Subject: A pick-and-place machine for our SMT lines

Hello,

We make stencil printers and reflow ovens for contract electronics assemblers. Between the two, our customers still buy someone else's machine. We want our own surface-mount pick-and-place machine in the catalogue, about 400 a year.

It has to take the boards that our printers pass on: 50 x 40 to 460 x 400 mm, 0.4 to 4 mm thick. The line runs at 920 mm above the floor, and we need 15 mm up or down for levelling. Parts run from small chips to 14 mm square, 9 mm tall and 20 g. We need 8,000 chips an hour in ordinary work, placed within 0.05 mm.

It must hold at least 50 of our 8 mm tape feeders, and a customer who grows should be able to double that from the other side. A feeder is 14 mm wide at its handle and weighs 1.2 kg. It has a keel 6.8 mm wide and a 4 mm nose pin 90 mm above its base. Its pick point is 120 mm above the base and 18 mm behind the nose. Operators work on both sides of the line and change feeders without opening the machine. Nobody may be able to reach a moving part.

With everything that sticks out, it should stand in 2.4 x 2.4 m and under 2.4 m, and weigh no more than 2,000 kg with its feeders. The halls have 380 V three-phase (3.5 kW for this machine), air at 0.5 MPa, and 18 to 28 °C.

Works cost should be near 45,000 euros without feeders.

We assemble, paint, grind, weld, turn and mill in house. Suppliers nearby do iron and aluminium casting, moulding, stamping, extrusion, sheet work, mineral casting, heat treatment and plating.

Regards,
Head of product, line equipment

# The design

Heights are counted from a machine zero 20 mm above the floor, so the 920 mm line is z = 900.

**1. What one trip must carry**

8,000 parts an hour leaves 0.45 s for each. I plan on 1.5 m/s and 15 m/s² for the head, and 1 m/s for the nozzles.
- A pick or place stroke takes about 0.18 s, a 430 mm trip 0.39 s, and a hop on the board 0.09 s.
- One nozzle: 0.18 + 0.77 + 0.18 = 1.13 s, or 3,200 an hour. It fails.
- Six, picking together: 2.57 s, or 8,400. There is no reserve.
- Ten: 0.18 + 0.77 + 10 x 0.27 = 3.65 s, or 9,900.

So the head has ten spindles.

**2. Which mass moves**

A moving bank of 50 feeders would start and stop 60 kg for every pick, and sweep 1.6 m. A moving board would shake parts that sit in wet paste. Board and feeders therefore stand still, and one gantry moves the head. A second gantry would double the dearest drives for a rate nobody asked for.

**3. Ten spindles at the feeders' pitch**

Feeder handles are 14 mm wide, so the slots are 16 mm apart. The spindles have the same pitch and can pick ten parts at once.
- **Z:** 25 mm servos do not fit side by side at 16 mm. They stand in two staggered rows, 32 mm apart each way. A 16-tooth pulley of 2 mm pitch moves its belt 32 mm a turn: 2π x 0.095 / 0.032 = 19 N, against a return spring of about 5 N. The spring lifts the spindle when power fails.
- **Rotation:** a 28 mm stepper needs 32 mm, so each one turns two spindles at 2:1. This saves five motors, but a pair cannot hold two angles at once.
- **Spindle block:** 15 mm bearings at 16 mm pitch leave 1 mm of wall, so the block is milled from solid.
- **Heavy parts:** a 5 mm bore at 0.08 MPa holds 1.57 N. A 20 g part weighs 0.2 N and needs 0.3 N sideways at 15 m/s². A changer holds five such nozzles and five fine ones.

**4. Seeing parts without a detour**

A fixed camera alone would add a stop to each trip. Instead, a 160 mm mirror swings 60° under the raised nozzles during travel, and five cameras each see two parts. A 9 mm part ends at z = 951, and the mirror's upper edge is near 946. The mirror must be parked before any nozzle drops. One upward camera stands by for single parts.

**5. Driving a 1.3 m beam straight**

The head travels 900 mm and its cameras reach 141 mm from its middle: 450 + 141 = 591 mm. The beam's feet begin at 608, so the Y rails stand 1,300 mm apart.

One screw at the side would pull 735 mm off centre: 63 kg x 15 x 0.735 = 695 N m of twist. So there is a screw at each end. Belts stretch too much for 0.05 mm, and linear motors break the cost aim.
- **Y:** two 3.18 N m servos on a 25 mm lead give 2 x 2π x 3.18 x 0.9 / 0.025 = 1,440 N, and 4,300 N at peak. Beam, head and rotating parts count as about 116 kg (estimate): 1,740 N at 15 m/s².
- **X:** 540 N rated against about 30 kg x 15 = 450 N.
- Size 25 rails carry the beam and size 15 rails the head. Urethane blocks are to catch an overrun; their force is not worked out yet.

The beam is an aluminium extrusion. 400 x 1.29 m = 516 m a year pays for a die, and the cells come free.

**6. A base that does not answer back**

The base is welded from S235 hollow section and plate. Its four posts are 152 x 305 x 12.7 mm. The beam's 945 N bends them by 236 x 821³ / (3 x 210,000 x 1.23 x 10⁸) = 0.002 mm. A solid mineral post of that outline would be heavier (89 kg against 67) and about half as stiff. An iron casting damps better but needs large patterns. Milled steel beds, 50 mm thick, lie on the posts and carry the Y rails; levelling shims are not in the model yet.

**7. Boards from 50 to 460 mm**

Three belt stages, 544 mm apart, let one board wait while one is filled and one leaves. They set the body's width of 1,650 mm. A single stage would be shorter, but the head would idle longer at every change.

The rear rail moves on two lead screws that a belt ties together. At 40 mm board width, stopper and drive roller still pass: 40.4 - 28 - 11.3 = 1.1 mm. A lifting table raises two blades, which press the board up under fixed strips. Its top face therefore always lies at z = 905, whatever its thickness.

**8. Feeders, hands and hoods**

Sixty slots fill a 990 mm aluminium plate, with a drilled wall for the nose pins. The rear has the same base, closed by a folded guard until it is needed. Hoods open 75° on gas springs, and a switch stops the axes. The gap over the feeders stays open for handling and has a light barrier.

**9. Covers that serve twice**

Nearly all front and rear covers are the same pieces after half a turn, with a console at each end. At 400 machines, laser-cut and folded 1.5 mm steel beats press tools. A tube frame carries most of them, and wide screw holes take up its error against the base.

**10. Supply and cables**

Mains and control units sit on two trays that slide out under the deck. Eight lanes of cable and hose loop from frame to beam, and five go on in a second loop to the head, at radii of about 75 and 78 mm.

**Making**
- Laser and folding: covers, trays, guards, board strips and blades.
- Sawing and welding: base and cover frame, drilled after welding.
- Milling: beds, head, brackets and conveyor posts, mostly 6061-T6.
- Turning: sleeves, holders, and nozzles in hardened 420 steel.
- Bought: guides, screws, motors, bearings, cameras, valves, feeders and electrical units.

**Assembly**
1. Weld and machine the base; fit feet and trays.
2. Mount feeder bases, changer, lifting table and conveyor stands.
3. Fit beds, Y drives, beam and X drive.
4. Build the head aside and hang it on its blocks.
5. Lower the cover frame over the machine.
6. Slide the conveyor rails in through the side mouth. They are 1,642 mm long and reach over the frame, so they cannot go in earlier.
7. Fit covers, hoods and panels, then the feeders.

For service, the trays come out from the front and the head's cover lifts off after four screws and two hoses.

**Check**
- Board sizes: width met (40 to 400 mm). Thickness fits, with 5 mm under the strips, but a wide 0.4 mm board may sag off the belts: to be worked out. Length met: 460 on 515 mm of belt. A 50 mm board crosses a 29 mm gap between belts and may dip: to be tested, and smaller drive rollers must narrow the gap if it does.
- Line height: met, about 22 mm up and 57 down.
- Part size and mass: not shown. A 14 mm part is 19.8 mm across its corners, so parts of that size go on every second spindle. 8 mm tape cannot bring them, and the model still needs wider feeders or a tray. Heavy parts need the wide nozzle and limited acceleration: 15 m/s² takes friction of 0.3 / (1.57 - 0.2) = 0.22, to be tested.
- 8,000 an hour: 9,900 by estimate, to be tested. The spare 4.5 - 3.65 = 0.85 s pays for three more pick stops; real board lists must show whether that suffices. Separate picks would fall below 8,000, and this head is no high-speed chip shooter.
- 0.05 mm: to be tested. At 5 K from the setting temperature, beam and base differ by 11.5 x 10⁻⁶ x 1,300 x 5 = 0.07 mm; cameras on the head re-measure the board's marks.
- Feeders: met, 60, with 60 more possible. All ten spindles reach the middle 48; only four reach the outermost.
- Access from both sides, and feeder change with the hoods shut: met, with 53 mm above the handles.
- No reach to moving parts: missed at the feeder gap, and at the board openings, 500 x 125 mm, where an arm fits unless the next machine closes them. The light barrier is 640 - 470 - 80 = 90 mm before the head's foremost plate. A hand at 2 m/s covers that in 45 ms, too short to stop the gantry. Empty feeder slots also let a hand in below the light. Before release, the gap needs a fixed screen that keeps hands from the head and, past both ends of the feeder row, from the Y screws' couplings; it will hamper work under the open hood. The axes must stay still unless each slot holds a feeder or a blank, so a feeder change will cost a stop, and unless the next machine closes each board opening. The model does not yet have this screen or these interlocks, nor a hood lock, which is needed if the axes take over (840 - 550) / 2,000 = 0.145 s to stop.
- Space: met, 2,070 x 2,100 x 2,113 mm, and 2,354 mm deep while both hoods swing. The shelves reach 210 mm past the body, in front of the neighbouring machines.
- Mass: met, 1,655 + 72 = 1,727 kg.
- 3.5 kW at 380 V: not shown. Ratings add up to 2.75 + 1.01 + 0.34 + 0.4 + 0.3 = 4.8 kW, so the mean load must be calculated, then tested at full duty. Air at 0.5 MPa: met; the lifting cylinder gives 940 N on it, against about 190 N of table.
- 18 to 28 °C: to be tested, with the accuracy.
- Cost: not costed; a priced parts list is still due. Ball screws, shared rotation motors, one gantry and repeated covers serve it.
- Also to be tested: at full speed all three ball screws turn at 3,600 rpm with up to 1 m free. The thinner X screw may whirl below that, and the Y screws have little reserve: thicker screws or a longer lead must cure this. The clamping strips work close to their yield with the shortest boards, and must be thickened.

design.py (build123d, millimetres) builds the pieces and their assembly, and ends with product, the parts list, where each made piece names the folder of its shop programs. Its other words: bodies: what moves as one, the first standing still; joins: how the copies of a body hold; joints: a tree, each at 0 in the pose drawn; stops: copies that meet at the end of a range; loops: pins that close a linkage; couples: gears, screws, belts and cables; followers: pushed along until they touch; springs: their two ends; cables: drawn only; order: each copy with the way it comes from, and how far; show: about six seconds of the product at work; yearly: how many are made in a year; spec: the ratings, loads, sizes and flows of such a product; drives: what moves each axis; tools: tool points with their payload. Part 1 of 5:

FILE: design.py
"""Ten-spindle, single-gantry SMT chip mounter.

x runs with the boards, y from front to rear. Covers are drawn for the front and the left side; the others are
the same pieces after half a turn. Large covers and the head's plates are drawn about the machine's own origin.
"""

import math
from contextlib import contextmanager

from build123d import *


X, Y, Z = Vector(1, 0, 0), Vector(0, 1, 0), Vector(0, 0, 1)
SIDES = (-1, 1)
CUT = Mode.SUBTRACT

# Threads, fits and stock
PITCH = {1.6: 0.35, 2: 0.4, 2.5: 0.45, 3: 0.5, 4: 0.7, 5: 0.8, 6: 1, 8: 1.25, 10: 1.5, 12: 1.75}
CORE = {1.6: 1.25, 2: 1.6, 2.5: 2.05, 3: 2.5, 4: 3.3, 5: 4.2, 6: 5, 8: 6.8, 10: 8.5, 12: 10.2}
CLEAR = {1.6: 1.8, 2: 2.4, 2.5: 2.9, 3: 3.4, 4: 4.5, 5: 5.5, 6: 6.6, 8: 9, 12: 13.5}
CAP_HEAD = {1.6: 3, 2: 3.8, 2.5: 4.5, 3: 5.5, 4: 7, 5: 8.5, 6: 10, 8: 13, 12: 18}
BUTTON_HEAD = {3: (5.7, 1.65), 4: (7.6, 2.2), 5: (9.5, 2.75), 6: (10.5, 3.3)}
KEY = {1.6: 1.5, 2: 1.5, 2.5: 2, 3: 2.5, 4: 3, 5: 4, 6: 5, 8: 6, 12: 10}
NUT = {4: (7, 3.2), 6: (10, 5.2)}
ROOMY = {4: 5.5, 6: 7.5, 8: 9.8}  # holes in what is screwed to a weldment
CLINCH = {3: (4.2, 6.3, 1.5), 4: (5.4, 7.9, 2), 5: (6.4, 8.7, 2), 6: (8.7, 11, 4)}  # self-clinching nuts: hole, body, height
STUD_HEAD = (10, 0.8)
BEARINGS = {"7202": (15, 35, 11), "6202": (15, 35, 11), "6700": (10, 15, 4), "608": (8, 22, 7), "685": (5, 11, 5), "684": (4, 9, 4)}
LEAD_IN, BOND, RING_FIT, SMALL_FIT = 0.5, 0.03, 0.01, 0.006  # chamfer; gap for retaining compound; interference of bearing rings (m5, N7), and on journals under 10
SKIN, SHEET, THICK_SHEET, PLATE = 1.52, 1.9, 3.04, 19.05

# Body
HALF_W, HALF_D, ROOF = 825, 840, 1530
FEET_OUT = 20  # the feet are screwed out by this much; heights are counted without it
SILL, SEAM, KNEE, LEAN = 100, 755, 1095, 70
BAY, BAY_Y = 533, 537
GAP, MITRE, COVER_R = 1, 0.6, 2
SIDE_SEAM, SIDE_SEAM_TOP, MID_SEAM = 755, 689, 328
WAIST, FRIEZE = 963, 1440
MOUTH_Y, MOUTH_Z, GUARD = 250, 838, 60
BAY_CHEEK = [(-BAY_Y, 932), (-750, 1046)]
VENT, VENT_Y, VENT_Z, FAN_PITCH, FAN_BORE = 125, (-58, 247), 338, 105, 114  # 120 mm fans
PULL, PULL_X, PULL_Z = (133, 90), 242, 478
LOCK_X, LOCK_Z = 415, (167, 675)

# Cover screws as (y, z) on the left side
EDGE_SCREW, COLUMN_SCREW, FOOT_ROW, JAMB_ROW = 741, 793, 136, 925
FRIEZE_SCREWS = [(-690, 1510), (-355, 1510)]
UPPER_ROW, LOWER_ROW, LINTEL_ROW = 802, 708, 801
TOP_ROW = [(s * y, 1412) for s in SIDES for y in (278, 667)]
WAIST_ROW = [(s * y, z) for s in SIDES for y, z in ((EDGE_SCREW, 1002), (352, 1002), (235, 988))]
STAY_SCREWS = [(703, 1285), (703, 1248)]
NARROW_SCREWS = [(-EDGE_SCREW, JAMB_ROW), (-352, JAMB_ROW), (-EDGE_SCREW, FOOT_ROW), (-390, FOOT_ROW)]
WIDE_SCREWS = [(EDGE_SCREW, JAMB_ROW), (-300, LINTEL_ROW), *((y, FOOT_ROW) for y in (-293, 209, 712))]
GUARD_Y, GUARD_SCREWS = 282, (-35, 35)
BAY_SCREW_Y, BAY_SCREWS = 575, (161, 700, 800, 900)
ROOF_SCREWS, COLUMN_TOP_SCREWS = (-480, -160, 160, 480), (580, 760)

# Hood
HOOD_X, HOOD_Z, HOOD_KNEE, HOOD_LIP, HOOD_FLANGE = 530, 987, 1045, 25, 30
WINDOW, WINDOW_FROM, PANE, PANE_LAP = (980, 398), 11, 4.76, 8
STUD_X, STRIP_W = 503, 30
STUD_AT = (50, 210, 370)
HINGE_X, HINGE_Y, HINGE_Z, HINGE_SCREWS, HINGE_LEAF = 350, 561, 1536, (-18, 18), 27
HOOD_OPEN = 75
STAY_LOW, STAY_HIGH, STAY_X = (-785, 1062), (-700, 1488), 514  # gas spring pins
STAY_FLANGE, SWITCH_SCREWS, BUFFER_AT, LIGHT_BEAM = (36, 2.5), [(-818, 1032), (-798, 1032)], (-814, 1012), (-640, 960)

# Consoles
PANEL, PANEL_X, PANEL_AT = (220, 122), 680, 229
PANEL_STUDS = [(u, v) for u in (-70, 70) for v in (-72, 72)]
BUTTONS = {(-62, 20): "Red", (-19, 20): "Green", (24, 20): "White", (-62, -21): "Yellow", (-19, -21): "White", (24, -21): "White"}
STOP_AT, BUTTON_HOLE = (69, 0), 22.3
PORT_BOX, PORT_AT, PORTS, PORT_HOLE = (105, 58, 25), (678, 1015), [(-22, 10), (22, -14)], (16, 9)
JACK_AT, JACK_HOLE = (-12, -11), 12.2
MAIN_BOX, MAIN_AT, MAIN_SHIFT, KEY_AT, MAIN_SCREWS = (152, 105, 32), (672, 511), 20, (-48, -8), 25
SHELF_X, SHELF_Y, SHELF_Z, SHELF_LIP = (535, 1035), 1050, 1058, 17
GUSSET_X, GUSSET, GUSSET_FLANGE, GUSSET_SCREWS = (542, 813), (173, 61), 26, (1005, 1040)
SHELF_BAR, SHELF_BAR_Z = (25.4, 6.35), (910, 1090)  # behind the column's face
KEYBOARD, KEYBOARD_AT, MOUSE_AT = (300, 140, 30), (692, -932), (935, -960)
MONITOR, MONITOR_AT, VESA, VESA_Z = (362, 280, 45), (721, -817, 1562), 75, 1578
TILT_Y, TILT_Z, TILT_W, STAND_SCREWS = -785, 1590, 56, (-745, -700)
TOWER_AT, TOWER_D, TOWER_TIERS, TOWER_TOP = (-674, 0), 60, (1914, 1960, 2005, 2051), 2093
DOOR, DOOR_AT, DOOR_OPEN = (260, 446), (-674, 420), 98
GAUGE_AT, READOUT_AT, READOUT_SLOT = (-647, 532), (-702, 532), (-701, 563)
DOOR_PULL, DOOR_PULL_AT = (52, 30), (-589, 421)
DOOR_PIVOT, DOOR_HINGES = (-786, -830), (260, 600)
AIR_Y, AIR_Z = -765, (440, 540)

# Welded base
SOLE_X, SOLE_Y, SOLE_TOP = (585, 822), 805, SILL + PLATE
FEET = [(640, -670), (750, 700)]
POST, POST_X, POST_Y = (152.4, 304.8, 12.7), 705, 442
BEARER, GIRDER, SIDE_GIRDER = (101.6, 101.6, 6.35), (203.2, 101.6, 9.525), (101.6, 152.4, 9.525)
BASE_X, BASE_Y = POST_X - POST[0] / 2, BAY_Y - SKIN
DECK, DECK_Z, RISER_Z = (620, 520), 720, 940
BAY_BAR = (6.35, 50.8)
BED_BOLTS = [(x, y) for x in (-15, 45) for y in (-100, 100)]
TRAY_X, TRAY, TRAY_Z = 265, (520, 1050, 40), SOLE_TOP + BEARER[1]
TRAY_SCREWS = [(x, y) for x in (-220, 220) for y in (-500, 500)]

# Cover frame
TUBE, TUBE_WALL, UPRIGHT, JAMB, WAIST_RAIL, TOP_RAIL, ROOF_RAIL = 31.75, 4, 76.2, 101.6, 38.1, 127, 50.8
CAGE_OUT, CAGE_TOP = HALF_W - SKIN, ROOF - SKIN
CAGE_IN, CAGE_X = CAGE_OUT - TUBE, CAGE_OUT - TUBE / 2
LOWER_POST_Y, UPPER_POST_Y, JAMB_Y, ROOF_RAIL_Y = (EDGE_SCREW + COLUMN_SCREW) / 2, 688, 317, HINGE_Y - HINGE_LEAF
WAIST_RAIL_Z = 975
CAGE_BOLTS = (-660, -120, 120, 660)

# Earth studs as foot and direction; the other covers are bonded through their screws, on seats that are left bare
LUG, LUG_T, LEAD_OUT = (8, 14), 0.8, 25
EARTH_STUDS = {
    "sill": ((-LUG[1] - LEAD_OUT, BEARER[0] - BASE_Y, 170), Y), "tray": ((TRAY_X - 220, 200, TRAY_Z + THICK_SHEET), Z), "cage": ((-CAGE_IN, -700, SOLE_TOP + TUBE / 2), X),
    "rail": ((0, -ROOF_RAIL_Y, CAGE_TOP - TUBE), -Z), "hood": ((0, -620, CAGE_TOP), -Z),
    "column": ((700, SKIN - HALF_D, 620), Y), "panel": ((0, SKIN - BAY_Y, 400), Y), "door": ((-750, SKIN - HALF_D, 380), Y),
}

# Gantry
Y_STROKE, X_STROKE, SCREW_LEAD = 940, 900, 25
BED_Y, BED_Z, SHOULDER = (-570, 710), 990, 3
GUIDES = {25: (23, 22, 48, 84, 36, 35, 6), 15: (15, 15, 34, 57, 28, 26, 4)}  # rail w, h; block w, l, h; its hole square; thread
RAIL_PITCH = 60
Y_RAIL_X, Y_RAIL_AT, Y_RAIL_L, Y_BLOCKS = 650, 90, 1240, (5, 175)
Y_SCREW_X, Y_SCREW_AT, Y_SCREW_L, Y_NUT_AT = 735, -470, 1060, 46
AXIS_H, NUT_D, NUT_SEAT = 45, 47, 40
NUT_BOLTS = [(u, v) for u in (-26, 26) for v in (-15, 15)]
BRACKET_W, BRACKET_L, BRACKET_WALLS, BRACKET_FLOOR, BEARING_TOP = 80, 116, (30, 16), 14, 26
BRACKET_BOLTS = [(u, s) for u in (-31, 31) for s in (-42, -88)]
SERVO_BOLTS = [(u, v) for u in (-31.8, 31.8) for v in (-31.8, 31.8)]  # 80 flange: 90 bolt circle, 70 pilot
RETAINER, RETAINER_GAP, RETAINER_BOLTS = (50, 6), 0.5, [(u, v) for u in (-18, 18) for v in (-18, 18)]
TAIL, TAIL_BOLTS = (76, 20), (-29, 29)
Y_TAIL, Y_TAIL_TOP, Y_TAIL_BOLT, Y_TAIL_SINK = (80, 38), 43, 11, 30  # it is also the beam's rear stop
FOOT_W, FOOT_Y, FOOT_T, FOOT_BOLTS = 84, (-40, 245), 20, (13, 33)
FOOT_Z = BED_Z + GUIDES[25][4]
SEAT_BOLTS_Y, SEAT_ARM = (Y_NUT_AT + 10, Y_NUT_AT + 30), 29
BEAM_L, BEAM_Y, BEAM_Z, BEAM_D, BEAM_H = 1290, 110, FOOT_Z + FOOT_T, 110, 184
BEAM_LIP, CHANNEL = (18, 12), 46
LIP_BOLTS_Y = (BEAM_Y - 10, BEAM_Y + BEAM_D + 10)
X_AXIS_Z, X_RAIL_SPAN, X_RAIL_L, X_BLOCKS = BEAM_Z + 100, 66, 1220, 108
X_SCREW_AT, X_SCREW_L, X_NUT_AT = -498, 1103, 90
X_SEAT_BOLTS = [(X_NUT_AT + u, X_AXIS_Z + v) for u in (8, 32) for v in (-35, 35)]
BUMPER, BUMPER_SCREWS, OVERRUN, TAIL_BUMPERS = (44, 20, 30), (-15, 15), 2, (-34, 34)
STOP_BLOCK, STOP_BOLTS, BUMPER_H = (44.45, 25.4, 58), [(u, 5) for u in (-7, 7)], {"x": 39, "y": 47}  # the bumpers meet the head plate and the beam's feet
Y_STOP = (Y_RAIL_X + 12, FOOT_Y[0] - Y_STROKE / 2 - OVERRUN - BUMPER[2] - STOP_BLOCK[1] / 2)
Y_SENSORS, X_SENSORS = (-438, 520), (-360, 580)
LANES, LANE_PITCH, CLAMP, CLAMP_BOLT = 8, 8, (84, 16, 15), 37
X_LOOP_Y, Y_LOOP_X, Y_TRAY_Z, Y_TRAY_Y, Y_TRAY_SCREWS = 176, 742, 1084, (-290, 640), (-200, 100, 560)
Y_CLAMP_Y, Y_LOOP_BEND, X_LOOP_BEND = 141, -105, -335
ARM_BOLTS = [(x, y) for x in (590, 630) for y in (150, 190)]

# Head
SPINDLES, SPINDLE_PITCH, Z_STROKE, TIP_Z = 10, 16, 66, 960
SPINDLE_X = [(k - (SPINDLES - 1) / 2) * SPINDLE_PITCH for k in range(SPINDLES)]
PAIR_X = [(a + b) / 2 for a, b in zip(SPINDLE_X[::2], SPINDLE_X[1::2])]
HEAD_BACK = BEAM_Y - GUIDES[15][4]
HEAD_FACE, HEAD_X, HEAD_TOP_X, HEAD_Z, HEAD_STEP = HEAD_BACK - 12, 135, 105, (1010, 1380), 1236
X_STOP = (HEAD_X + X_STROKE / 2 + OVERRUN + BUMPER[2] + STOP_BLOCK[1] / 2, X_AXIS_Z + 63.5)
BLOCK_X, BLOCK_FRONT, BLOCK_TOP, BLOCK_BOLTS = 88, -12, 1046, [(x, 1028) for x in (-70, -25, 25, 70)]
SLEEVE_Z, SHAFT_Z, SHAFT_D, HOLDER_Z = (1008, 1062), (985, 1190), 4, (974, 995)
CUSHION, CUSHION_Z = 2, (990, 998)  # the holder's sprung travel, and its spring's seats; unpowered, the collar over them rises against the spline nut
DOG, DOG_Z, KEYWAY = (1, 3), 987.5, 0.5  # point and length of the screw that runs in the shaft's keyway
COLLAR_Z, SLIDER_Z, SLIDER_MID = 1172, (1181, 1199), 1190
R_PLATE, R_MOTOR_Y, R_MOTOR_L, R_BELT_Z, R_TEETH = 4, -30, 42, 1055, (30, 15)
R_PLATE_SCREWS = [(x, 15) for x in (-80, -32, 32, 80)]
Z_BELT_Y, Z_BELT_SHIFT, Z_IDLER_Z, Z_MOTOR_Z, Z_MOTOR_Y, Z_TEETH = 52, 1, 1100, (1266, 1298), HEAD_FACE + 4, 16
Z_RAIL_Z, Z_RAIL_SCREWS, Z_BLOCK_SCREWS, Z_BLOCK_H, Z_BLOCK_L = (1105, 1210), (1110, 1140, 1170), (-11, 11), 6, 28
Z_CLAMP_SCREWS, Z_MOTOR_SCREWS = (-2.6, 6.6), [(-10, -10), (10, 10)]
BELT_W, BELT_T, TOOTH_GROOVE, TENSION = 4, 0.7, (1.2, 0.8), 2  # the head's motors slide by TENSION to set their belts
PULLEYS = {  # teeth, pitch, bore, hub length, belt width, set screw
    "Z pulley": (Z_TEETH, 2, 5, 6, BELT_W, 2), "Mirror motor pulley": (16, 2, 5, 6, BELT_W, 2), "Mirror pulley": (32, 2, 5, 6, BELT_W, 3),
    "Spindle pulley": (R_TEETH[0], 1.5, 7, 4, BELT_W, 2), "Rotation pulley": (R_TEETH[1], 1.5, 4, 4, BELT_W, 2), "Width pulley": (30, 2, 8, 6, 6, 3),
}
NEMA11, NEMA17 = [(-11.5, -11.5), (11.5, 11.5)], [(u, v) for u in (-15.5, 15.5) for v in (-15.5, 15.5)]  # 22 pilots
CHEEK, CHEEK_SCREWS = 8, [(22, 1028), (52, 1028)]
MIRROR_PIVOT, MIRROR_MOTOR, MIRROR_Z, MIRROR_SWING, VIEW_ANGLE = (-22, 995), (-62, 1026), 940, 60, 25
MIRROR, CARRIER, ARM_T, CARRIER_SCREWS = (160, 22, 1.5), (162, 24, 6), 6, (-5, 5)
ARM_R, STOP_PIN, STOP_PIN_AT = (8, 4.5), (4, 14), 16
CAMERA_AT, CAMERA_SCREWS, CAMERA_BRACKET_SCREWS = 70, [(-11.5, -11.5), (11.5, 11.5)], [(x, 28) for x in (-48, 48)]
LIGHT_BOARD, LIGHT_AT, LIGHT_SCREWS, LIGHT_PLUG = (150, 16), 27, (-70, 70), (-60, 3)
MARK_X, MARK_Y, MARK_SCREWS = 121, 25, (1020, 1042)
SHELF_T, HEAD_SHELF_Y, HEAD_SHELF_SCREWS = 6, (10, 222), (-90, -30, 30, 90)
MANIFOLD, MANIFOLD_Y, GALLERIES, VALVE_SCREWS, MANIFOLD_SCREWS = (184, 18), (-11, 43), (12, 27), (-6, 38), (-86, 86)
AMPLIFIER_SCREWS = [(x, y) for x in (-90, 90) for y in (98, 148)]
IO_BOARD, IO_HOLES, HEAD_BOARD_Y, STANDOFF = (120, 70), [(u, v) for u in (-55, 55) for v in (-30, 30)], 90, 8
IO_INPUTS, IO_OUTPUTS, HEADER_PITCH = (14, -29), [(x, 26.5) for x in (-27, 1, 29)], 2.54  # pin 1 of each header
HEAD_COVER, HEAD_COVER_SCREWS = (-22, 132, 1455), (30, 110)

BOARD_Z, FIXED_EDGE, WIDTH, WIDTHS = 900, -200, 250, (40, 400)  # SMEMA transport height
FRAME, FRAME_TOP, FLARE = (1642, 12.7, 76.2), BOARD_Z + 5, (6, 3, 6)  # SMEMA lead-in: length, width, depth
STAGES, STAGE_HALF, ROLLER_D, EDGE_BELT = (-544, 0, 544), 252, 36, (3, 1)
IDLER_AT, IDLER_D = 263, 16  # small, so that a 50 mm board bridges to the next stage
ROLLER_Z, IDLER_Z = (BOARD_Z - EDGE_BELT[1] - d / 2 for d in (ROLLER_D, IDLER_D))
RUNNER, RUNNER_SCREWS, RUNNER_Z = (462, 3.42, 14), (-150, 150), 892
TOP_STRIP, TOP_STRIP_SCREWS = (538, 5), (-230, -205, 0, 205, 230)
TABLE, TABLE_Z, TABLE_STROKE, BLADE_LIFT, BLADE_DROP = (460, 400, 12.7), 784, 27, 7, 2  # the cylinder stalls on the board, whatever its thickness
TABLE_POSTS = [(x, y) for x in (-190, 190) for y in (-150, 150)]
BUSH_SCREWS, LIFT_SCREWS = (-19, 19), [(u, v) for u in (-25, 25) for v in (-25, 25)]
SUPPORT_PINS = [(x, FIXED_EDGE + 20) for x in (-40, 70, 180)]
STOPPER_AT, STOPPER_Z, STOPPER_SCREWS, STOPPER_STROKE, STOPPER_ROD, SENSOR_AT = 259, 845, (-6.5, 6.5), 30, (20, 52), 241
STOPPER_BODY, STOPPER_TOP = (-24, 25), 30  # drawn in, the stopper clears the parts under the board
PCB, BOARD_PLAY = (330, WIDTH, 1.6), 0.4
STAND_X, STAND, STAND_Y, STAND_BOLTS = 400, (80, 19), (-250, 290), [(u, y) for u in (-29, 29) for y in (-120, 140)]
POST_T, POST_BOLTS, FRAME_BOLTS_Z, LEAD_Z, WIDTH_LEAD = 19, (-26, 26), 845, 802, 4
TAIL_POST_Y, WIDTH_RAIL_AT, WIDTH_RAIL_L, LEAD_NUT_SCREWS = 265, 20, 460, (-16, 16)
WIDTH_SENSOR, WIDTH_SENSOR_AT = (14, 14, 26.5), (27, 244)  # at its screw; the sliding post runs over it at the greatest width

# Feeder banks and stations
FEEDERS, FEEDER_PITCH, PICK_Y = 60, 16, 430
FEEDER_X = [(k - (FEEDERS - 1) / 2) * FEEDER_PITCH for k in range(FEEDERS)]
BANK_X, BANK_Y, BANK_Z, SLOT, CATCH_Y = 495, (-700, -412), (DECK_Z + 34.925, 780), (7, 5), -675
WALL_T, WALL_TOP, NOSE_PIN_Z, WALL_SCREWS = 15.88, 892, 870, (-448, -224, 0, 224, 448)
PLUG_Z, STRIP, STRIP_SCREWS, BANK_GUARD_TOP = 830, (2 * BANK_X - 20, 12, 32), [(x, 845) for x in WALL_SCREWS[::2]], HOOD_Z - 6
BEARER_X, BANK_BEARER, BANK_SCREWS, BANK_BOLTS = (-400, 0, 400), (50.8, -650, -352), (-620, -460), [(u, -372) for u in (-13, 13)]
CHUTE_X, CHUTE_Z, CHUTE_LIP, CHUTE_TOE, CHUTE_SCREW_Z = 480, (738, 850), (-400, 905), (-376, 722), 746
CHANGER_AT, CHANGER, CHANGER_Z, CHANGER_POSTS, CHANGER_ROWS = (-170, 308), ((-100, 150), 56, 22), 907, (-64, 32), (-10, 10)
SHUTTER_STROKE, SHUTTER_SCREWS, SHUTTER_CYLINDER = 10, (-92, 125), 100
UP_CAMERA_AT, UP_CAMERA_SCREWS, BIN_AT, BIN, BIN_SCREWS, BIN_Z = (90, 305), (-42, 42), (-150, -315), (110, 70, 25), (-30, 30), 860

# Units on the two trays as size, place on the tray, thread
POWER_UNITS = {
    "Transformer": ((300, 180, 270), (-60, 330), 6), "Vacuum pump": ((150, 260, 190), (-140, -290), 6),
    "Breaker": ((54, 100, 76), (190, 370), 4), "Mains filter": ((70, 180, 60), (190, 180), 4),
    "Logic supply": ((115, 235, 50), (-160, 40), 4), "Axis supply": ((125, 240, 63), (-10, 40), 4),
    "Safety relay": ((23, 110, 115), (40, -370), 4), "Branch breakers": ((108, 100, 76), (170, 0), 4),
    "Fuse block": ((100, 90, 50), (10, -200), 4), "Earth block": ((100, 70, 30), (180, -180), 4),
}
CONTACTOR, CONTACTORS = (45, 90, 86), [(110, -370), (180, -370)]
CONTROL_UNITS = {
    "Computer": ((330, 420, 177), (-60, -215), 5), "Stepper driver": ((90, 220, 45), (185, -300), 4),
    "Valve terminal": ((90, 130, 55), (-170, 90), 4), "Blow-off regulator": ((42, 90, 70), (185, -80), 4),
}
SERVO_DRIVE, SERVO_DRIVES, BASE_BOARD_AT = (70, 190, 170), [(x, 330) for x in (-150, -30, 90)], (40, 90)


# Features that the pieces share; each acts on the part being built

def seat(at, way=Z, x_dir=None):
    """A place whose z axis points along way."""
    return Location(Plane(origin=at, z_dir=way, x_dir=x_dir or (Y if abs(Vector(way).X) > 0.9 else X)))


def span(middle, size):
    return middle - size / 2, middle + size / 2


def block(xs, ys, zs, mode=Mode.ADD):
    with Locations(tuple(sum(r) / 2 for r in (xs, ys, zs))):
        Box(*(abs(b - a) for a, b in (xs, ys, zs)), mode=mode)


def rods(points, way, d, length, mode=Mode.ADD):
    with Locations(*(seat(p, way) for p in points)):
        Cylinder(d / 2, length, align=(Align.CENTER, Align.CENTER, Align.MIN), mode=mode)


def holes(points, way, d, depth):
    rods(points, way, d, depth, CUT)


def tapped(points, way, m, depth):
    """Blind threads, drilled three pitches deeper than they are tapped."""
    holes(points, way, m, depth)
    holes(points, way, CORE[m], depth + 3 * PITCH[m])


def counterbored(points, way, m, depth, sink):
    holes(points, way, CLEAR[m], depth)
    holes(points, way, math.ceil(CAP_HEAD[m] + 1), sink)


def countersinks(points, way, d, mouth):
    with Locations(*(seat(p, way) for p in points)):
        Cone(mouth / 2, d / 2, (mouth - d) / 2, align=(Align.CENTER, Align.CENTER, Align.MIN), mode=CUT)


def bores(points, way, d, depth, lead=LEAD_IN):
    """Seats with a lead-in chamfer."""
    holes(points, way, d, depth)
    countersinks(points, way, d, d + 2 * lead)


def outline(plane, corners):
    """A polygon on a plane; a third number rounds that corner."""
    with BuildSketch(plane) as sketch:
        Polygon(*(c[:2] for c in corners), align=None)
        for c in corners:
            if len(c) > 2:
                fillet(sketch.vertices().sort_by_distance((c[0], c[1], 0))[0], c[2])
    return sketch.sketch


def pads(plane, centres, size, r=0):
    """Rectangles of one size, with round corners if r is given."""
    with BuildSketch(plane) as sketch, Locations(*centres):
        RectangleRounded(*size[:2], r) if r else Rectangle(*size[:2])
    return sketch.sketch


def windows(plane, centres, size, r, depth=5):
    extrude(pads(plane, centres, size, r), amount=depth, both=True, mode=CUT)


def tension_slots(plane, centres, width, depth, angle=90):
    with BuildSketch(plane) as sketch, Locations(*centres):
        SlotCenterToCenter(TENSION, width, rotation=angle)
    extrude(sketch.sketch, amount=depth, both=True, mode=CUT)


def turn(profile):
    """Revolves (radius, z) corners about z."""
    revolve(outline(Plane.XZ, profile), Axis.Z)


def tube(plane, section, length):
    """A rectangular hollow section (w, h, wall) that starts on the plane."""
    w, h, wall = section
    with BuildSketch(plane) as sketch:
        RectangleRounded(w, h, 1.5 * wall)
        RectangleRounded(w - 2 * wall, h - 2 * wall, wall / 2, mode=CUT)
    extrude(sketch.sketch, amount=length)


def edges_of(face):
    """Start, direction, length and inward direction of each edge of a flat polygon."""
    pairs = list(zip(face, face[1:] + face[:1]))
    normal = sum((a.cross(b) for a, b in pairs), Vector()).normalized()
    return [(a, (b - a).normalized(), (b - a).length, normal.cross((b - a).normalized())) for a, b in pairs]


def overlap(first, second):
    """The stretch of the first edge that the second shares with it, or None."""
    a, along, length, _ = first
    ends = [second[0] - a, second[0] + second[1] * second[2] - a]
    low, high = max(min(e.dot(along) for e in ends), 0), min(max(e.dot(along) for e in ends), length)
    return (low, high) if high > low + 1 and all(e.cross(along).length < 1e-4 for e in ends) else None


def fold(faces, inward, t, r=None):
    """Folded sheet from the sharp polygons of one skin. The metal lies inward of the first; each further one is bent from an earlier one."""
    r = r or t
    sides = [edges_of([Vector(p) for p in face]) for face in faces]
    normals, backs, bends = [Vector(inward)], [[0] * len(face) for face in faces], []
    for k in range(1, len(faces)):
        j, a, b = next((j, a, b) for j in range(k) for a, e in enumerate(sides[j]) for b, f in enumerate(sides[k]) if overlap(e, f))
        out, on, n = -sides[j][a][3], sides[k][b][3], normals[j]
        angle = math.atan2(on.dot(n), on.dot(out))
        normals.append(n * math.cos(angle) - out * math.sin(angle))
        backs[j][a] = backs[k][b] = (r + t * (angle > 0)) * math.tan(abs(angle) / 2)
        bends.append((j, a, k, b, angle))
    flats = []
    for edges, back in zip(sides, backs):
        lines = [(start + inside * d, along, inside) for (start, along, _, inside), d in zip(edges, back)]
        flats.append([p + u * ((q - p).dot(m) / u.dot(m)) for (p, u, _), (q, _, m) in zip(lines[-1:] + lines, lines)])
    solids = [Solid.extrude(Face(Wire.make_polygon(flat)), n * t) for flat, n in zip(flats, normals)]
    for j, a, k, b, angle in bends:
        (start, along, length, inside), child, n = edges_of(flats[j])[a], edges_of(flats[k])[b], normals[j]
        reach = sorted((p - start).dot(along) for p in (child[0], child[0] + child[1] * child[2]))
        p, q = start + along * max(reach[0], 0), start + along * min(reach[1], length)
        axis = Axis(p + n * (r + t if angle > 0 else -r), n.cross(inside) * math.copysign(1, angle))
        solids.append(Solid.revolve(Face(Wire.make_polygon([p, q, q + n * t, p + n * t])), math.degrees(abs(angle)), axis))
    add(solids)


def band(path, width, axis="x"):
    """The polygons of a strip that follows a path, between two values along the axis."""
    lift = {"x": lambda w, p: (w, *p), "y": lambda w, p: (p[0], w, p[1]), "z": lambda w, p: (*p, w)}[axis]
    return [[lift(width[0], a), lift(width[1], a), lift(width[1], b), lift(width[0], b)] for a, b in zip(path, path[1:])]


def at_x(x, points):
    return [(x, y, z) for y, z in points]


def at_y(y, points):
    return [(x, y, z) for x, z in points]


def at_z(z, points):
    return [(x, y, z) for x, y in points]


def moved(points, by):
    return [(u + by[0], v + by[1]) for u, v in points]


def on_plane(plane, points, height=0):
    return [plane.from_local_coords((u, v, height)) for u, v in points]


def pan(size, t):
    """An open box on z = 0 with four folded walls."""
    w, d, h = size[0] / 2, size[1] / 2, size[2]
    walls = [band([(s * d, 0), (s * d, h)], (t + 0.3 - w, w - t - 0.3))[0] for s in SIDES]
    walls += [band([(s * w, 0), (s * w, h)], (t - d, d - t), "y")[0] for s in SIDES]
    fold([at_z(0, [(-w, -d), (w, -d), (w, d), (-w, d)]), *walls], Z, t)


def wrap(wheels, grow):
    """The outline of a belt round wheels (u, v, radius) that are listed anticlockwise."""
    pairs = list(zip(wheels, wheels[1:] + wheels[:1]))
    turns = [math.atan2(b[1] - a[1], b[0] - a[0]) - math.acos((a[2] - b[2]) / math.dist(a[:2], b[:2])) for a, b in pairs]
    rim = lambda w, angle: (w[0] + (w[2] + grow) * math.cos(angle), w[1] + (w[2] + grow) * math.sin(angle))
    with BuildSketch() as sketch:
        with BuildLine():
            for (a, b), now, then in zip(pairs, turns, turns[1:] + turns[:1]):
                Line(rim(a, now), rim(b, now))
                ThreePointArc(rim(b, now), rim(b, now + (then - now) % math.tau / 2), rim(b, then))
        make_face()
    return sketch.sketch


def tip_radius(teeth, pitch):
    """Outside radius of a GT timing pulley."""
    return teeth * pitch / math.tau - 0.25


def rail_holes(length):
    count = int(length // RAIL_PITCH) + 1
    return [(k - (count - 1) / 2) * RAIL_PITCH for k in range(count)]


def square(side, centre=(0, 0)):
    return moved([(u * side / 2, v * side / 2) for u in SIDES for v in SIDES], centre)


FRONT = Plane((0, -HALF_D, 0), x_dir=X, z_dir=-Y)
LEFT = Plane.YZ.offset(-HALF_W)
COLUMN_FACE = Plane((0, -HALF_D, KNEE), x_dir=X, z_dir=(0, KNEE - ROOF, LEAN))
HOOD_FACE = Plane((0, -HALF_D, HOOD_KNEE), x_dir=X, z_dir=(0, HOOD_KNEE - ROOF, LEAN))
BUTTON_FACE = COLUMN_FACE.shift_origin(COLUMN_FACE.from_local_coords((PANEL_X, PANEL_AT))).offset(-SKIN - STUD_HEAD[1])
VIEW = Y.rotate(Axis.X, VIEW_ANGLE)
CAMERA_FACE = Plane(Vector(0, 0, MIRROR_Z) + VIEW * CAMERA_AT, x_dir=X, z_dir=-VIEW)
MIRROR_FACE = Plane((0, -MIRROR_PIVOT[0], MIRROR_Z - MIRROR_PIVOT[1]), x_dir=X, z_dir=VIEW + Z).offset(-MIRROR[2])


# Base: one weldment, drilled after welding
# The rail beds are levelled on ground shims over the post caps; the shims are left out

def make_sole():
    with BuildPart() as part:
        extrude(pads(Plane.XY, [(sum(SOLE_X) / 2, 0)], (SOLE_X[1] - SOLE_X[0], 2 * SOLE_Y), 10), amount=PLATE / 2, both=True)
        holes(at_z(PLATE / 2, FEET), -Z, 31, PLATE)
        holes([(CAGE_X, y, PLATE / 2) for y in CAGE_BOLTS], -Z, 8, PLATE)
    return part.part


def make_post():
    with BuildPart() as part:
        tube(Plane.XY, POST, RISER_Z - PLATE - SOLE_TOP)
        holes([(POST[0] / 2, 0, LINTEL_ROW - SOLE_TOP)], -X, 8, POST[2])
        holes([(POST[0] / 2, 0, 60)], -X, 11, POST[2])  # vent
    return part.part


def make_post_cap():
    with BuildPart() as part:
        extrude(pads(Plane.XY, [(0, 0)], (POST[0] - 10, POST[1] - 10), 15), amount=-PLATE)
        holes(at_z(0, BED_BOLTS), -Z, 12, PLATE)
    return part.part


def make_sill():
    with BuildPart() as part:
        tube(Plane.YZ.offset(-BASE_X), BEARER, 2 * BASE_X)
        holes([(s * LOCK_X, -BEARER[0] / 2, LOCK_Z[0] - SOLE_TOP - BEARER[1] / 2) for s in SIDES], Y, 6, BEARER[2])
        holes([(s * TRAY_X + x, BASE_Y - BEARER[0] / 2 + y, BEARER[1] / 2) for s in SIDES for x, y in TRAY_SCREWS if y < 0], -Z, 6, BEARER[2])
    return part.part


def make_cross_girder():
    with BuildPart() as part:
        tube(Plane.YZ.offset(-BASE_X), GIRDER, 2 * BASE_X)
        holes([(s * LOCK_X, -GIRDER[0] / 2, LOCK_Z[1] - DECK_Z + PLATE + GIRDER[1] / 2) for s in SIDES], Y, 6, GIRDER[2])
        holes([(0, 0, -GIRDER[1] / 2)], Z, 11, GIRDER[2])  # vent
    return part.part


def make_side_girder():
    with BuildPart() as part:
        tube(Plane.XZ.offset(POST[1] / 2 - POST_Y), SIDE_GIRDER, 2 * POST_Y - POST[1])
        holes([(0, 0, -SIDE_GIRDER[1] / 2)], Z, 11, SIDE_GIRDER[2])  # vent
    return part.part


def make_deck():
    with BuildPart() as part:
        extrude(pads(Plane.XY, [(0, 0)], (2 * DECK[0], 2 * DECK[1]), 20), amount=-PLATE)
        windows(Plane.XY, [(s * 530, 0) for s in SIDES], (110, 560), 30, PLATE)  # cable ways
        windows(Plane.XY, [(0, s * 222) for s in SIDES], (240, 70), 30, PLATE)
        holes(at_z(0, TABLE_POSTS), -Z, 28.5, PLATE)
        holes([(s * (x + u), s * y, 0) for s in SIDES for x in BEARER_X for u, y in BANK_BOLTS], -Z, 8, PLATE)
        holes([(s * STAND_X + u, y, 0) for s in SIDES for u, y in STAND_BOLTS], -Z, 8, PLATE)
        holes(at_z(0, LIFT_SCREWS + [(x + u, y) for (x, y), us in ((CHANGER_AT, CHANGER_POSTS), (BIN_AT, BIN_SCREWS)) for u in us]), -Z, 6, PLATE)
        tapped([(x + u, y, 0) for x, y in TABLE_POSTS for u in BUSH_SCREWS], -Z, 4, 12)
        tapped([(UP_CAMERA_AT[0] + u, UP_CAMERA_AT[1], 0) for u in UP_CAMERA_SCREWS], -Z, 4, 12)
    return part.part


def make_bay_bar():
    with BuildPart() as part:
        block(span(0, BAY_BAR[0]), (-BAY_BAR[1], 0), (SOLE_TOP + 10, BAY_SCREWS[-1] + 20))
        holes([(BAY_BAR[0] / 2, BASE_Y - BAY_SCREW_Y, z) for z in BAY_SCREWS], -X, 4, BAY_BAR[0])
    return part.part


def unit_screws(size, at=(0, 0)):
    """Where an electrical unit is screwed down: at each corner if it is wide, else at its two ends."""
    return moved([(u, s * (size[1] / 2 - 7)) for u in ((10 - size[0] / 2, size[0] / 2 - 10) if size[0] > 130 else (0,)) for s in SIDES], at)


POWER_TRAY = [(name, *unit) for name, unit in POWER_UNITS.items()] + [("Contactor", CONTACTOR, at, 4) for at in CONTACTORS]
CONTROL_TRAY = [(name, *unit) for name, unit in CONTROL_UNITS.items()] + [("Servo drive", SERVO_DRIVE, at, 5) for at in SERVO_DRIVES]


def tray(units):
    w, length, lip = TRAY
    fold(band([(-w / 2, 0), (w / 2, 0), (w / 2, lip)], span(0, length), "y") + band([(-w / 2, 0), (-w / 2, lip)], span(0, length), "y"), Z, THICK_SHEET)
    holes(at_z(0, TRAY_SCREWS), Z, ROOMY[6], THICK_SHEET)
    for _, size, at, m in units:
        holes(at_z(0, unit_screws(size, at)), Z, CLINCH[m][0], THICK_SHEET)


def make_power_tray():
    with BuildPart() as part:
        tray(POWER_TRAY)
    return part.part


def make_control_tray():
    with BuildPart() as part:
        tray(CONTROL_TRAY)
        holes(at_z(0, moved(IO_HOLES, BASE_BOARD_AT)), Z, 3, THICK_SHEET)
    return part.part


# Cover frame: a welded cage that is lowered over the finished machine

def cage_rail(z, height, half, screws):
    """A rail of the left side with its underside at z, tapped for the cover screws."""
    tube(Plane((-CAGE_X, half, z + height / 2), x_dir=X, z_dir=-Y), (TUBE, height, TUBE_WALL), 2 * half)
    holes(at_x(-CAGE_OUT, screws), X, 4, TUBE_WALL)


def cage_post(width, zs, screws):
    tube(Plane((-CAGE_X, 0, zs[0])), (TUBE, width, TUBE_WALL), zs[1] - zs[0])
    holes(at_x(-CAGE_OUT, screws), X, 4, TUBE_WALL)


def make_bottom_rail():
    with BuildPart() as part:
        cage_rail(SOLE_TOP, TUBE, LOWER_POST_Y + UPRIGHT / 2, [p for p in NARROW_SCREWS + WIDE_SCREWS if p[1] == FOOT_ROW] + [(s * COLUMN_SCREW, FOOT_ROW) for s in SIDES])
        holes([(-CAGE_X, y, SOLE_TOP + TUBE) for y in CAGE_BOLTS], -Z, 15, TUBE_WALL)
        holes([(-CAGE_X, y, SOLE_TOP) for y in CAGE_BOLTS], Z, ROOMY[8], TUBE_WALL)
    return part.part


def make_mouth_rail():
    with BuildPart() as part:
        cage_rail(LINTEL_ROW - TUBE / 2, TUBE, LOWER_POST_Y - UPRIGHT / 2, [p for p in WIDE_SCREWS if p[1] == LINTEL_ROW])
        holes([(-CAGE_OUT, s * POST_Y, LINTEL_ROW) for s in SIDES], X, 15, TUBE_WALL)
        holes([(-CAGE_IN, s * POST_Y, LINTEL_ROW) for s in SIDES], -X, ROOMY[8], TUBE_WALL)
    return part.part


def make_waist_rail():
    with BuildPart() as part:
        cage_rail(WAIST_RAIL_Z, WAIST_RAIL, LOWER_POST_Y + UPRIGHT / 2, WAIST_ROW)
        holes([(-CAGE_IN, -y, WAIST_RAIL_Z + WAIST_RAIL * 2 / 3) for y in Y_TRAY_SCREWS], -X, 4, TUBE_WALL)
    return part.part


def make_top_rail():
    with BuildPart() as part:
        cage_rail(CAGE_TOP - TOP_RAIL, TOP_RAIL, UPPER_POST_Y + UPRIGHT / 2, TOP_ROW + [(s * y, z) for s in SIDES for y, z in FRIEZE_SCREWS])
    return part.part


def make_lower_post():
    with BuildPart() as part:
        cage_post(UPRIGHT, (SOLE_TOP + TUBE, WAIST_RAIL_Z), [(s * (COLUMN_SCREW - LOWER_POST_Y), z) for s in SIDES for z in (LOWER_ROW, UPPER_ROW, JAMB_ROW)])
        holes([(-CAGE_IN, -20, z + s * 12) for z in DOOR_HINGES for s in SIDES] + [(-CAGE_IN, 24, z) for z in AIR_Z], -X, 4, TUBE_WALL)
    return part.part


def make_upper_post():
    with BuildPart() as part:
        cage_post(UPRIGHT, (WAIST_RAIL_Z + WAIST_RAIL, CAGE_TOP - TOP_RAIL), moved(STAY_SCREWS, (-UPPER_POST_Y, 0)))
    return part.part


def make_mouth_post():
    guard = [(s * (JAMB_Y - GUARD_Y), (MOUTH_Z + WAIST) / 2 + v) for s in SIDES for v in GUARD_SCREWS]
    with BuildPart() as part:
        cage_post(JAMB, (LINTEL_ROW + TUBE / 2, WAIST_RAIL_Z), guard + [(NARROW_SCREWS[1][0] + JAMB_Y, JAMB_ROW)])
    return part.part


def make_roof_rail():
    screws = [*ROOF_SCREWS, *(s * x for s in SIDES for x in COLUMN_TOP_SCREWS), *(s * HINGE_X + u for s in SIDES for u in HINGE_SCREWS)]
    with BuildPart() as part:
        tube(Plane.YZ.offset(-CAGE_IN), (ROOF_RAIL, TUBE, TUBE_WALL), 2 * CAGE_IN)
        holes([(x, 0, TUBE / 2) for x in screws], -Z, 4, TUBE_WALL)
    return part.part


def make_cage_spacer():
    with BuildPart() as part:
        turn([(4.5, 0), (10.5, 0), (11, 0.5), (11, CAGE_IN - BASE_X - POST[0]), (4.5, CAGE_IN - BASE_X - POST[0])])
    return part.part


# Covers

def lower_column(side):
    """The channel round a lower corner, with its screw holes."""
    outer, inner, zs = side * HALF_W, side * BAY, (SILL, SEAM - 1.5 * GAP)
    fold(band([(inner, -HALF_D), (outer, -HALF_D), (outer, -SIDE_SEAM - GAP)], zs, "z") + band([(inner, -HALF_D), (inner, -BAY_Y - GAP)], zs, "z"), Y, SKIN, COVER_R)
    holes([(outer, -COLUMN_SCREW, z) for z in (FOOT_ROW, LOWER_ROW)], X * -side, ROOMY[4], SKIN)
    holes([(inner, -BAY_SCREW_Y, z) for z in BAY_SCREWS[:2]], X * side, ROOMY[4], SKIN)


def make_air_column():
    with BuildPart() as part:
        lower_column(-1)
        windows(FRONT, [DOOR_AT], (DOOR[0] + 3 * GAP, DOOR[1] + 3 * GAP), 13)
    return part.part


def make_plain_column():
    with BuildPart() as part:
        lower_column(-1)
    return part.part


def make_mains_column():
    with BuildPart() as part:
        lower_column(1)
        windows(FRONT, [MAIN_AT], MAIN_BOX, 4)
    return part.part


def upper_column(side):
    """Front, slope and top of an upper corner; its flanges meet in mitres."""
    outer, inner, foot, back = side * HALF_W, side * BAY, SEAM + 1.5 * GAP, -SIDE_SEAM - GAP
    knee, eaves, nook = (-HALF_D, KNEE), (LEAN - HALF_D, ROOF), (-SIDE_SEAM_TOP - GAP, FRIEZE + GAP)
    slope = lambda v, depth=0: tuple(COLUMN_FACE.from_local_coords((0, v, -depth)))[1:]
    length, below = math.dist(knee, eaves), KNEE - MITRE
    fold([
        *band([(-HALF_D, foot), knee, eaves, (-MID_SEAM - GAP, ROOF)], (inner, outer)),
        at_x(outer, [(-HALF_D, foot), (back, foot), (back, below), (-HALF_D, below)]),
        at_x(outer, [slope(MITRE), (back, KNEE + MITRE), (nook[0], nook[1] - MITRE), slope(length - MITRE)]),
        at_x(outer, [(eaves[0] + MITRE, ROOF), (nook[0] + MITRE, nook[1]), (-MID_SEAM - GAP, nook[1]), (-MID_SEAM - GAP, ROOF)]),
        at_x(inner, [(-HALF_D, foot), (-BAY_Y, foot), *BAY_CHEEK, (BAY_CHEEK[1][0], below), (-HALF_D, below)]),
        at_x(inner, [slope(MITRE), slope(8, 45), slope(length - 12, 45), slope(length - 5)]),
    ], Y, SKIN, COVER_R)
    holes(at_x(outer, [(-COLUMN_SCREW, UPPER_ROW), *FRIEZE_SCREWS]), X * -side, ROOMY[4], SKIN)
    holes([(inner, -BAY_SCREW_Y, z) for z in BAY_SCREWS[2:]], X * side, ROOMY[4], SKIN)
    holes([(side * x, -ROOF_RAIL_Y, ROOF) for x in COLUMN_TOP_SCREWS], -Z, ROOMY[4], SKIN)
    holes(at_x(inner, [BUFFER_AT, LIGHT_BEAM]), X * side, CLINCH[4][0], SKIN)


def make_upper_column():
    with BuildPart() as part:
        upper_column(-1)
    return part.part


GUSSET_HOLES = [(x + s * (GUSSET_FLANGE - 10), z) for x, s in zip(GUSSET_X, (1, -1)) for z in GUSSET_SCREWS]
STAND_HOLES = [(MONITOR_AT[0], y) for y in STAND_SCREWS]


def make_console_column():
    with BuildPart() as part:
        upper_column(1)
        windows(COLUMN_FACE, [(PANEL_X, PANEL_AT)], PANEL, 4)
        windows(FRONT, [PORT_AT], PORT_BOX, 4)
        holes(at_y(-HALF_D, GUSSET_HOLES), Y, ROOMY[6], SKIN)
        holes(at_x(BAY, SWITCH_SCREWS), X, CLINCH[4][0], SKIN)
        holes(at_z(ROOF, STAND_HOLES), -Z, CLINCH[4][0], SKIN)
        holes([(MONITOR_AT[0] - 70, STAND_SCREWS[0], ROOF)], -Z, 25, SKIN)  # monitor cables
    return part.part


def make_upper_panel():
    edge = [(SIDE_SEAM - GAP, WAIST + 1.5 * GAP), (SIDE_SEAM - GAP, KNEE), (SIDE_SEAM_TOP - GAP, FRIEZE - GAP, 2)]
    with BuildPart() as part:
        extrude(outline(LEFT, edge + [(-y, *rest) for y, *rest in reversed(edge)]), amount=SKIN)
        holes(at_x(-HALF_W, TOP_ROW + WAIST_ROW + STAY_SCREWS), X, ROOMY[4], SKIN)
    return part.part


def make_narrow_panel():
    with BuildPart() as part:
        extrude(pads(LEFT, [(-(SIDE_SEAM + MID_SEAM) / 2, (SILL + WAIST - GAP) / 2)], (SIDE_SEAM - MID_SEAM - 2 * GAP, WAIST - SILL - GAP), 2), amount=SKIN)
        holes(at_x(-HALF_W, NARROW_SCREWS), X, ROOMY[4], SKIN)
    return part.part


def make_wide_panel():
    near, far, top = GAP - MID_SEAM, SIDE_SEAM - GAP, WAIST - GAP
    with BuildPart() as part:
        extrude(outline(LEFT, [(near, SILL, 2), (far, SILL, 2), (far, top, 2), (MID_SEAM, top, 2), (MID_SEAM, MOUTH_Z), (near, MOUTH_Z, 2)]), amount=SKIN)
        holes(at_x(-HALF_W, WIDE_SCREWS), X, ROOMY[4], SKIN)
        holes(at_x(-HALF_W, [p for y in VENT_Y for p in square(FAN_PITCH, (y, VENT_Z))]), X, CLEAR[4], SKIN)
        holes([(-HALF_W, y, VENT_Z) for y in VENT_Y], X, FAN_BORE, SKIN)
    return part.part


def make_guard():
    root = MID_SEAM - 2 * GAP - GUARD_Y
    with BuildPart() as part:
        fold(band([(SKIN, MOUTH_Y - GUARD_Y), (SKIN, root), (-GUARD, root)], span(0, WAIST - MOUTH_Z - 2 * GAP), "z"), -X, SHEET, COVER_R)
        fillet(part.edges().filter_by(Axis.Y).group_by(Axis.X)[0], 4)
        holes([(SKIN, 0, z) for z in GUARD_SCREWS], -X, ROOMY[4], SHEET)
    return part.part


def make_roof():
    near, tongue, end = MID_SEAM - GAP, BAY - 2 * GAP, HINGE_Y - GAP
    half = [(HALF_W, -near), (HALF_W, near), (tongue, near), (tongue, end), (-tongue, end), (-tongue, near)]
    screws = [*ROOF_SCREWS, *(s * HINGE_X + u for s in SIDES for u in HINGE_SCREWS)]
    with BuildPart() as part:
        flanges = [band([(s * HALF_W, ROOF), (s * HALF_W, FRIEZE + GAP)], (-near, near), "y")[0] for s in SIDES]
        fold([at_z(ROOF, half + [(-x, -y) for x, y in half]), *flanges], -Z, SKIN, COVER_R)
        holes([(x, s * ROOF_RAIL_Y, ROOF) for x in screws for s in SIDES], -Z, ROOMY[4], SKIN)
        holes([(*TOWER_AT, ROOF)], -Z, BUTTON_HOLE, SKIN)
    return part.part


def make_tower_plate():  # spreads the tower's load under the roof
    with BuildPart() as part:
        extrude(pads(Plane.XY, [(0, 0)], (120, 120), 15), amount=THICK_SHEET)
        holes([(0, 0, 0)], Z, BUTTON_HOLE, THICK_SHEET)
    return part.part


def make_bay_panel():
    face, top = Plane.XZ.offset(BAY_Y), DECK_Z - 2
    with BuildPart() as part:
        extrude(pads(face, [(0, (SILL + top) / 2)], (2 * (BAY - 3), top - SILL), 2), amount=-SKIN)
        windows(face, [(s * PULL_X, PULL_Z) for s in SIDES], (PULL[0] - 12, PULL[1] - 12), 3)
        holes([(s * LOCK_X, -BAY_Y, z) for s in SIDES for z in LOCK_Z], Y, CLEAR[8], SKIN)
    return part.part

def make_hood():
    knee, eaves, heel = (-HALF_D, HOOD_KNEE), (LEAN - HALF_D, ROOF), -HINGE_Y - 2
    slope = lambda v, depth=0: tuple(HOOD_FACE.from_local_coords((0, v, -depth)))[1:]
    length, skirt = math.dist(knee, eaves), STAY_HIGH[1] - STAY_FLANGE[0] / 2 - 2
    flanges = [[slope(3), slope(8, HOOD_FLANGE), slope(length - 66, HOOD_FLANGE), slope(length - 60)], [(eaves[0] + 4, ROOF), (eaves[0] + 8, skirt), (heel - 40, skirt), (heel, ROOF - 18), (heel, ROOF)]]
    with BuildPart() as part:
        skin = band([knee, eaves, (heel, ROOF)], (-HOOD_X, HOOD_X)) + band([knee, (-HALF_D, HOOD_Z), (HOOD_LIP - HALF_D, HOOD_Z)], (-HOOD_X, HOOD_X))
        fold(skin + [at_x(s * HOOD_X, flange) for s in SIDES for flange in flanges], -HOOD_FACE.z_dir, SKIN, COVER_R)
        windows(HOOD_FACE, [(0, WINDOW_FROM + WINDOW[1] / 2)], WINDOW, 9)
        holes([(s * HINGE_X + u, -HINGE_Y - HINGE_LEAF, ROOF) for s in SIDES for u in HINGE_SCREWS], -Z, CLINCH[4][0], SKIN)
    return part.part


def make_window():
    with BuildPart() as part:
        extrude(pads(Plane.XY, [(0, 0)], (WINDOW[0] + 2 * PANE_LAP + 30, WINDOW[1] + 2 * PANE_LAP), 6), amount=PANE)
        holes([(s * STUD_X, v - WINDOW_FROM - WINDOW[1] / 2, PANE) for s in SIDES for v in STUD_AT], -Z, 6.5, PANE)
    return part.part


def make_window_strip():
    with BuildPart() as part:
        extrude(pads(Plane.XY, [(0, STUD_AT[1])], (STRIP_W - 10, WINDOW[1]), 3), amount=-SKIN)
        holes([(0, v, 0) for v in STUD_AT], -Z, CLEAR[4], SKIN)
    return part.part


def make_stay_pin(foot):
    r, t = STAY_FLANGE[0] / 2, STAY_FLANGE[1]
    with BuildPart() as part:
        turn([(0, 0), (r, 0), (r, t), (7, t), (7, foot), (3.95, foot), (3.95, foot + 8.2), (3, foot + 8.2), (3, foot + 8.95), (3.95, foot + 8.95), (3.95, foot + 10.5), (3.45, foot + 11), (0, foot + 11)])
    return part.part


def make_column_pin():
    return make_stay_pin(BAY - STAY_X - 4.1)


def make_hood_pin():
    return make_stay_pin(HOOD_X - SKIN - STAY_X - 4.1)


def make_air_door():
    with BuildPart() as part:
        extrude(pads(FRONT, [DOOR_AT], DOOR, 12), amount=-SKIN)
        windows(FRONT, [READOUT_AT], (43, 43), 2)
        windows(FRONT, [READOUT_SLOT], (50, 10), 2)
        windows(FRONT, [DOOR_PULL_AT], (DOOR_PULL[0] - 6, DOOR_PULL[1] - 6), 2)
        holes(at_y(-HALF_D, [GAUGE_AT]), Y, 55, SKIN)
    return part.part


AIR_SCREWS = [(x, AIR_Z[1] + 35) for x in (GAUGE_AT[0], READOUT_AT[0])]
CATCH_AT = (DOOR_PULL_AT[0] + 20, AIR_Z[0] + 30)


def make_air_bracket():
    with BuildPart() as part:
        fold(band([(CATCH_AT[0] + 15, AIR_Y), (-CAGE_IN, AIR_Y), (-CAGE_IN, AIR_Y + 34)], (AIR_Z[0] - 15, AIR_Z[1] + 45), "z"), Y, THICK_SHEET)
        holes([(-CAGE_IN, 24 - LOWER_POST_Y, z) for z in AIR_Z], X, ROOMY[4], THICK_SHEET)
        holes(at_y(AIR_Y, AIR_SCREWS + [CATCH_AT]), Y, CLINCH[4][0], THICK_SHEET)
    return part.part


def make_button_plate():
    with BuildPart() as part:
        extrude(pads(Plane.XY, [(0, 0)], (PANEL[0] + 12, PANEL[1] + 40), 4), amount=-SHEET)
        holes(at_z(0, [*BUTTONS, STOP_AT]), -Z, BUTTON_HOLE, SHEET)
        holes(at_z(0, PANEL_STUDS), -Z, CLEAR[4], SHEET)
    return part.part


def recess(size):
    """A pan that is welded behind an opening of that size."""
    pan((size[0] + 2 * SKIN, size[1] + 2 * SKIN, size[2]), SKIN)


def make_port_box():
    with BuildPart() as part:
        recess(PORT_BOX)
        windows(Plane.XY, PORTS, PORT_HOLE, 0.5, SKIN)
        holes(at_z(0, [JACK_AT]), Z, JACK_HOLE, SKIN)
    return part.part


def make_isolator_box():
    with BuildPart() as part:
        recess(MAIN_BOX)
        holes(at_z(0, [(MAIN_SHIFT, -8), KEY_AT]), Z, BUTTON_HOLE, SKIN)
        holes([(MAIN_SHIFT + s * MAIN_SCREWS, s * MAIN_SCREWS - 8, 0) for s in SIDES], Z, CLEAR[4], SKIN)
    return part.part


def make_inlet_box():
    with BuildPart() as part:
        recess(MAIN_BOX)
        holes(at_z(0, [(x, 0) for x in (KEY_AT[0], 0, -KEY_AT[0])]), Z, BUTTON_HOLE, SKIN)
    return part.part


def make_shelf():
    with BuildPart() as part:
        pan((SHELF_X[1] - SHELF_X[0], SHELF_Y - HALF_D - GAP, SHELF_LIP), THICK_SHEET)
    return part.part


def make_shelf_bar():
    with BuildPart() as part:
        block(span(0, SHELF_BAR[0]), (0, SHELF_BAR[1]), SHELF_BAR_Z)
        holes([(0, 0, z) for z in GUSSET_SCREWS], Y, 6, SHELF_BAR[1])
    return part.part


def make_gusset(side):
    """Stands on the column's face at y = 0 under the shelf at z = 0; its flanges point to the other gusset."""
    reach, drop = GUSSET
    with BuildPart() as part:
        web = at_x(0, [(0, 0), (-reach, 0), (-reach, -11), (-46, -drop), (0, -drop)])
        fold([web, at_y(0, [(0, -8), (side * GUSSET_FLANGE, -8), (side * GUSSET_FLANGE, -drop), (0, -drop)]), at_z(0, [(0, -8), (side * GUSSET_FLANGE, -8), (side * GUSSET_FLANGE, -reach), (0, -reach)])], X * side, THICK_SHEET)
        with BuildSketch(Plane.YZ):
            with BuildLine():
                ThreePointArc((8 - reach, -11), (-100, -24), (-46, -drop))
                Polyline((-46, -drop), (-reach, -drop), (-reach, -11), (8 - reach, -11))
            make_face()
        extrude(amount=THICK_SHEET, both=True, mode=CUT)
        holes([(side * (GUSSET_FLANGE - 10), 0, z - SHELF_Z) for z in GUSSET_SCREWS], -Y, ROOMY[6], THICK_SHEET)
    return part.part


def make_left_gusset():
    return make_gusset(1)


def make_right_gusset():
    return make_gusset(-1)


def make_monitor_stand():
    half, ear = TILT_W / 2, [(STAND_SCREWS[0] - 15, ROOF), (STAND_SCREWS[1] + 15, ROOF), (STAND_SCREWS[1] + 15, ROOF + 20), (TILT_Y + 8, TILT_Z + 14), (TILT_Y - 12, TILT_Z + 14), (TILT_Y - 12, TILT_Z - 14), (STAND_SCREWS[0] - 15, ROOF + 16)]
    with BuildPart() as part:
        fold([band(ear[:2], (-half, half))[0], *(at_x(s * half, ear) for s in SIDES)], Z, THICK_SHEET)
        holes([(0, y, ROOF) for y in STAND_SCREWS], Z, CLEAR[4], THICK_SHEET)
        holes([(-half, TILT_Y, TILT_Z)], X, CLINCH[6][0], TILT_W)
    return part.part


def make_monitor_plate():
    """VESA 75 plate with two ears that the tilt screws clamp to the stand."""
    half, wing, back = TILT_W / 2 + SHEET, VESA / 2 + 10, MONITOR_AT[1]
    low, high, top, foot = TILT_Z - 14, TILT_Z + 14, VESA_Z + wing, VESA_Z - wing
    edge = [(wing, foot), (wing, low - 3), (half, low - 3), (half, high + 3), (wing, high + 3), (wing, top)]
    with BuildPart() as part:
        ears = [at_x(s * half, [(back, low), (TILT_Y + 12, low), (TILT_Y + 12, high), (back, high)]) for s in SIDES]
        fold([at_y(back, edge + [(-x, z) for x, z in reversed(edge)]), *ears], Y, SHEET)
        holes(at_y(back, square(VESA, (0, VESA_Z))), Y, CLEAR[4], SHEET)
        holes([(-half, TILT_Y, TILT_Z)], X, CLEAR[6], 2 * half)
    return part.part


# Gantry. A screw drive is drawn along z from its bearing block's inner face, with its seat at y = -AXIS_H

def make_rail_bed(side):
    rail, screw = side * Y_RAIL_X, side * Y_SCREW_X
    with BuildPart() as part:
        block(span(side * POST_X, POST[0]), BED_Y, (RISER_Z, BED_Z))
        block((side * BASE_X, rail - side * GUIDES[25][0] / 2), BED_Y, (BED_Z, BED_Z + SHOULDER))  # datum shoulder of the rail
        counterbored([(side * (POST_X + u), s * POST_Y + v, BED_Z) for s in SIDES for u, v in BED_BOLTS], -Z, 12, BED_Z - RISER_Z, 25)
        tapped([(rail, Y_RAIL_AT + v, BED_Z) for v in rail_holes(Y_RAIL_L)], -Z, 6, 14)
        tapped([(screw + u, Y_SCREW_AT + v, BED_Z) for u, v in BRACKET_BOLTS], -Z, 6, 14)
        tapped([(screw + u, Y_SCREW_AT + Y_SCREW_L + Y_TAIL_BOLT, BED_Z) for u in TAIL_BOLTS], -Z, 8, 14)
        tapped([(side * Y_STOP[0] + u, Y_STOP[1] + v, BED_Z) for u, v in STOP_BOLTS], -Z, 8, 14)
        tapped([(screw, y, BED_Z) for y in Y_SENSORS], -Z, 4, 10)
    return part.part


def make_left_bed():
    return make_rail_bed(-1)


def make_right_bed():
    return make_rail_bed(1)
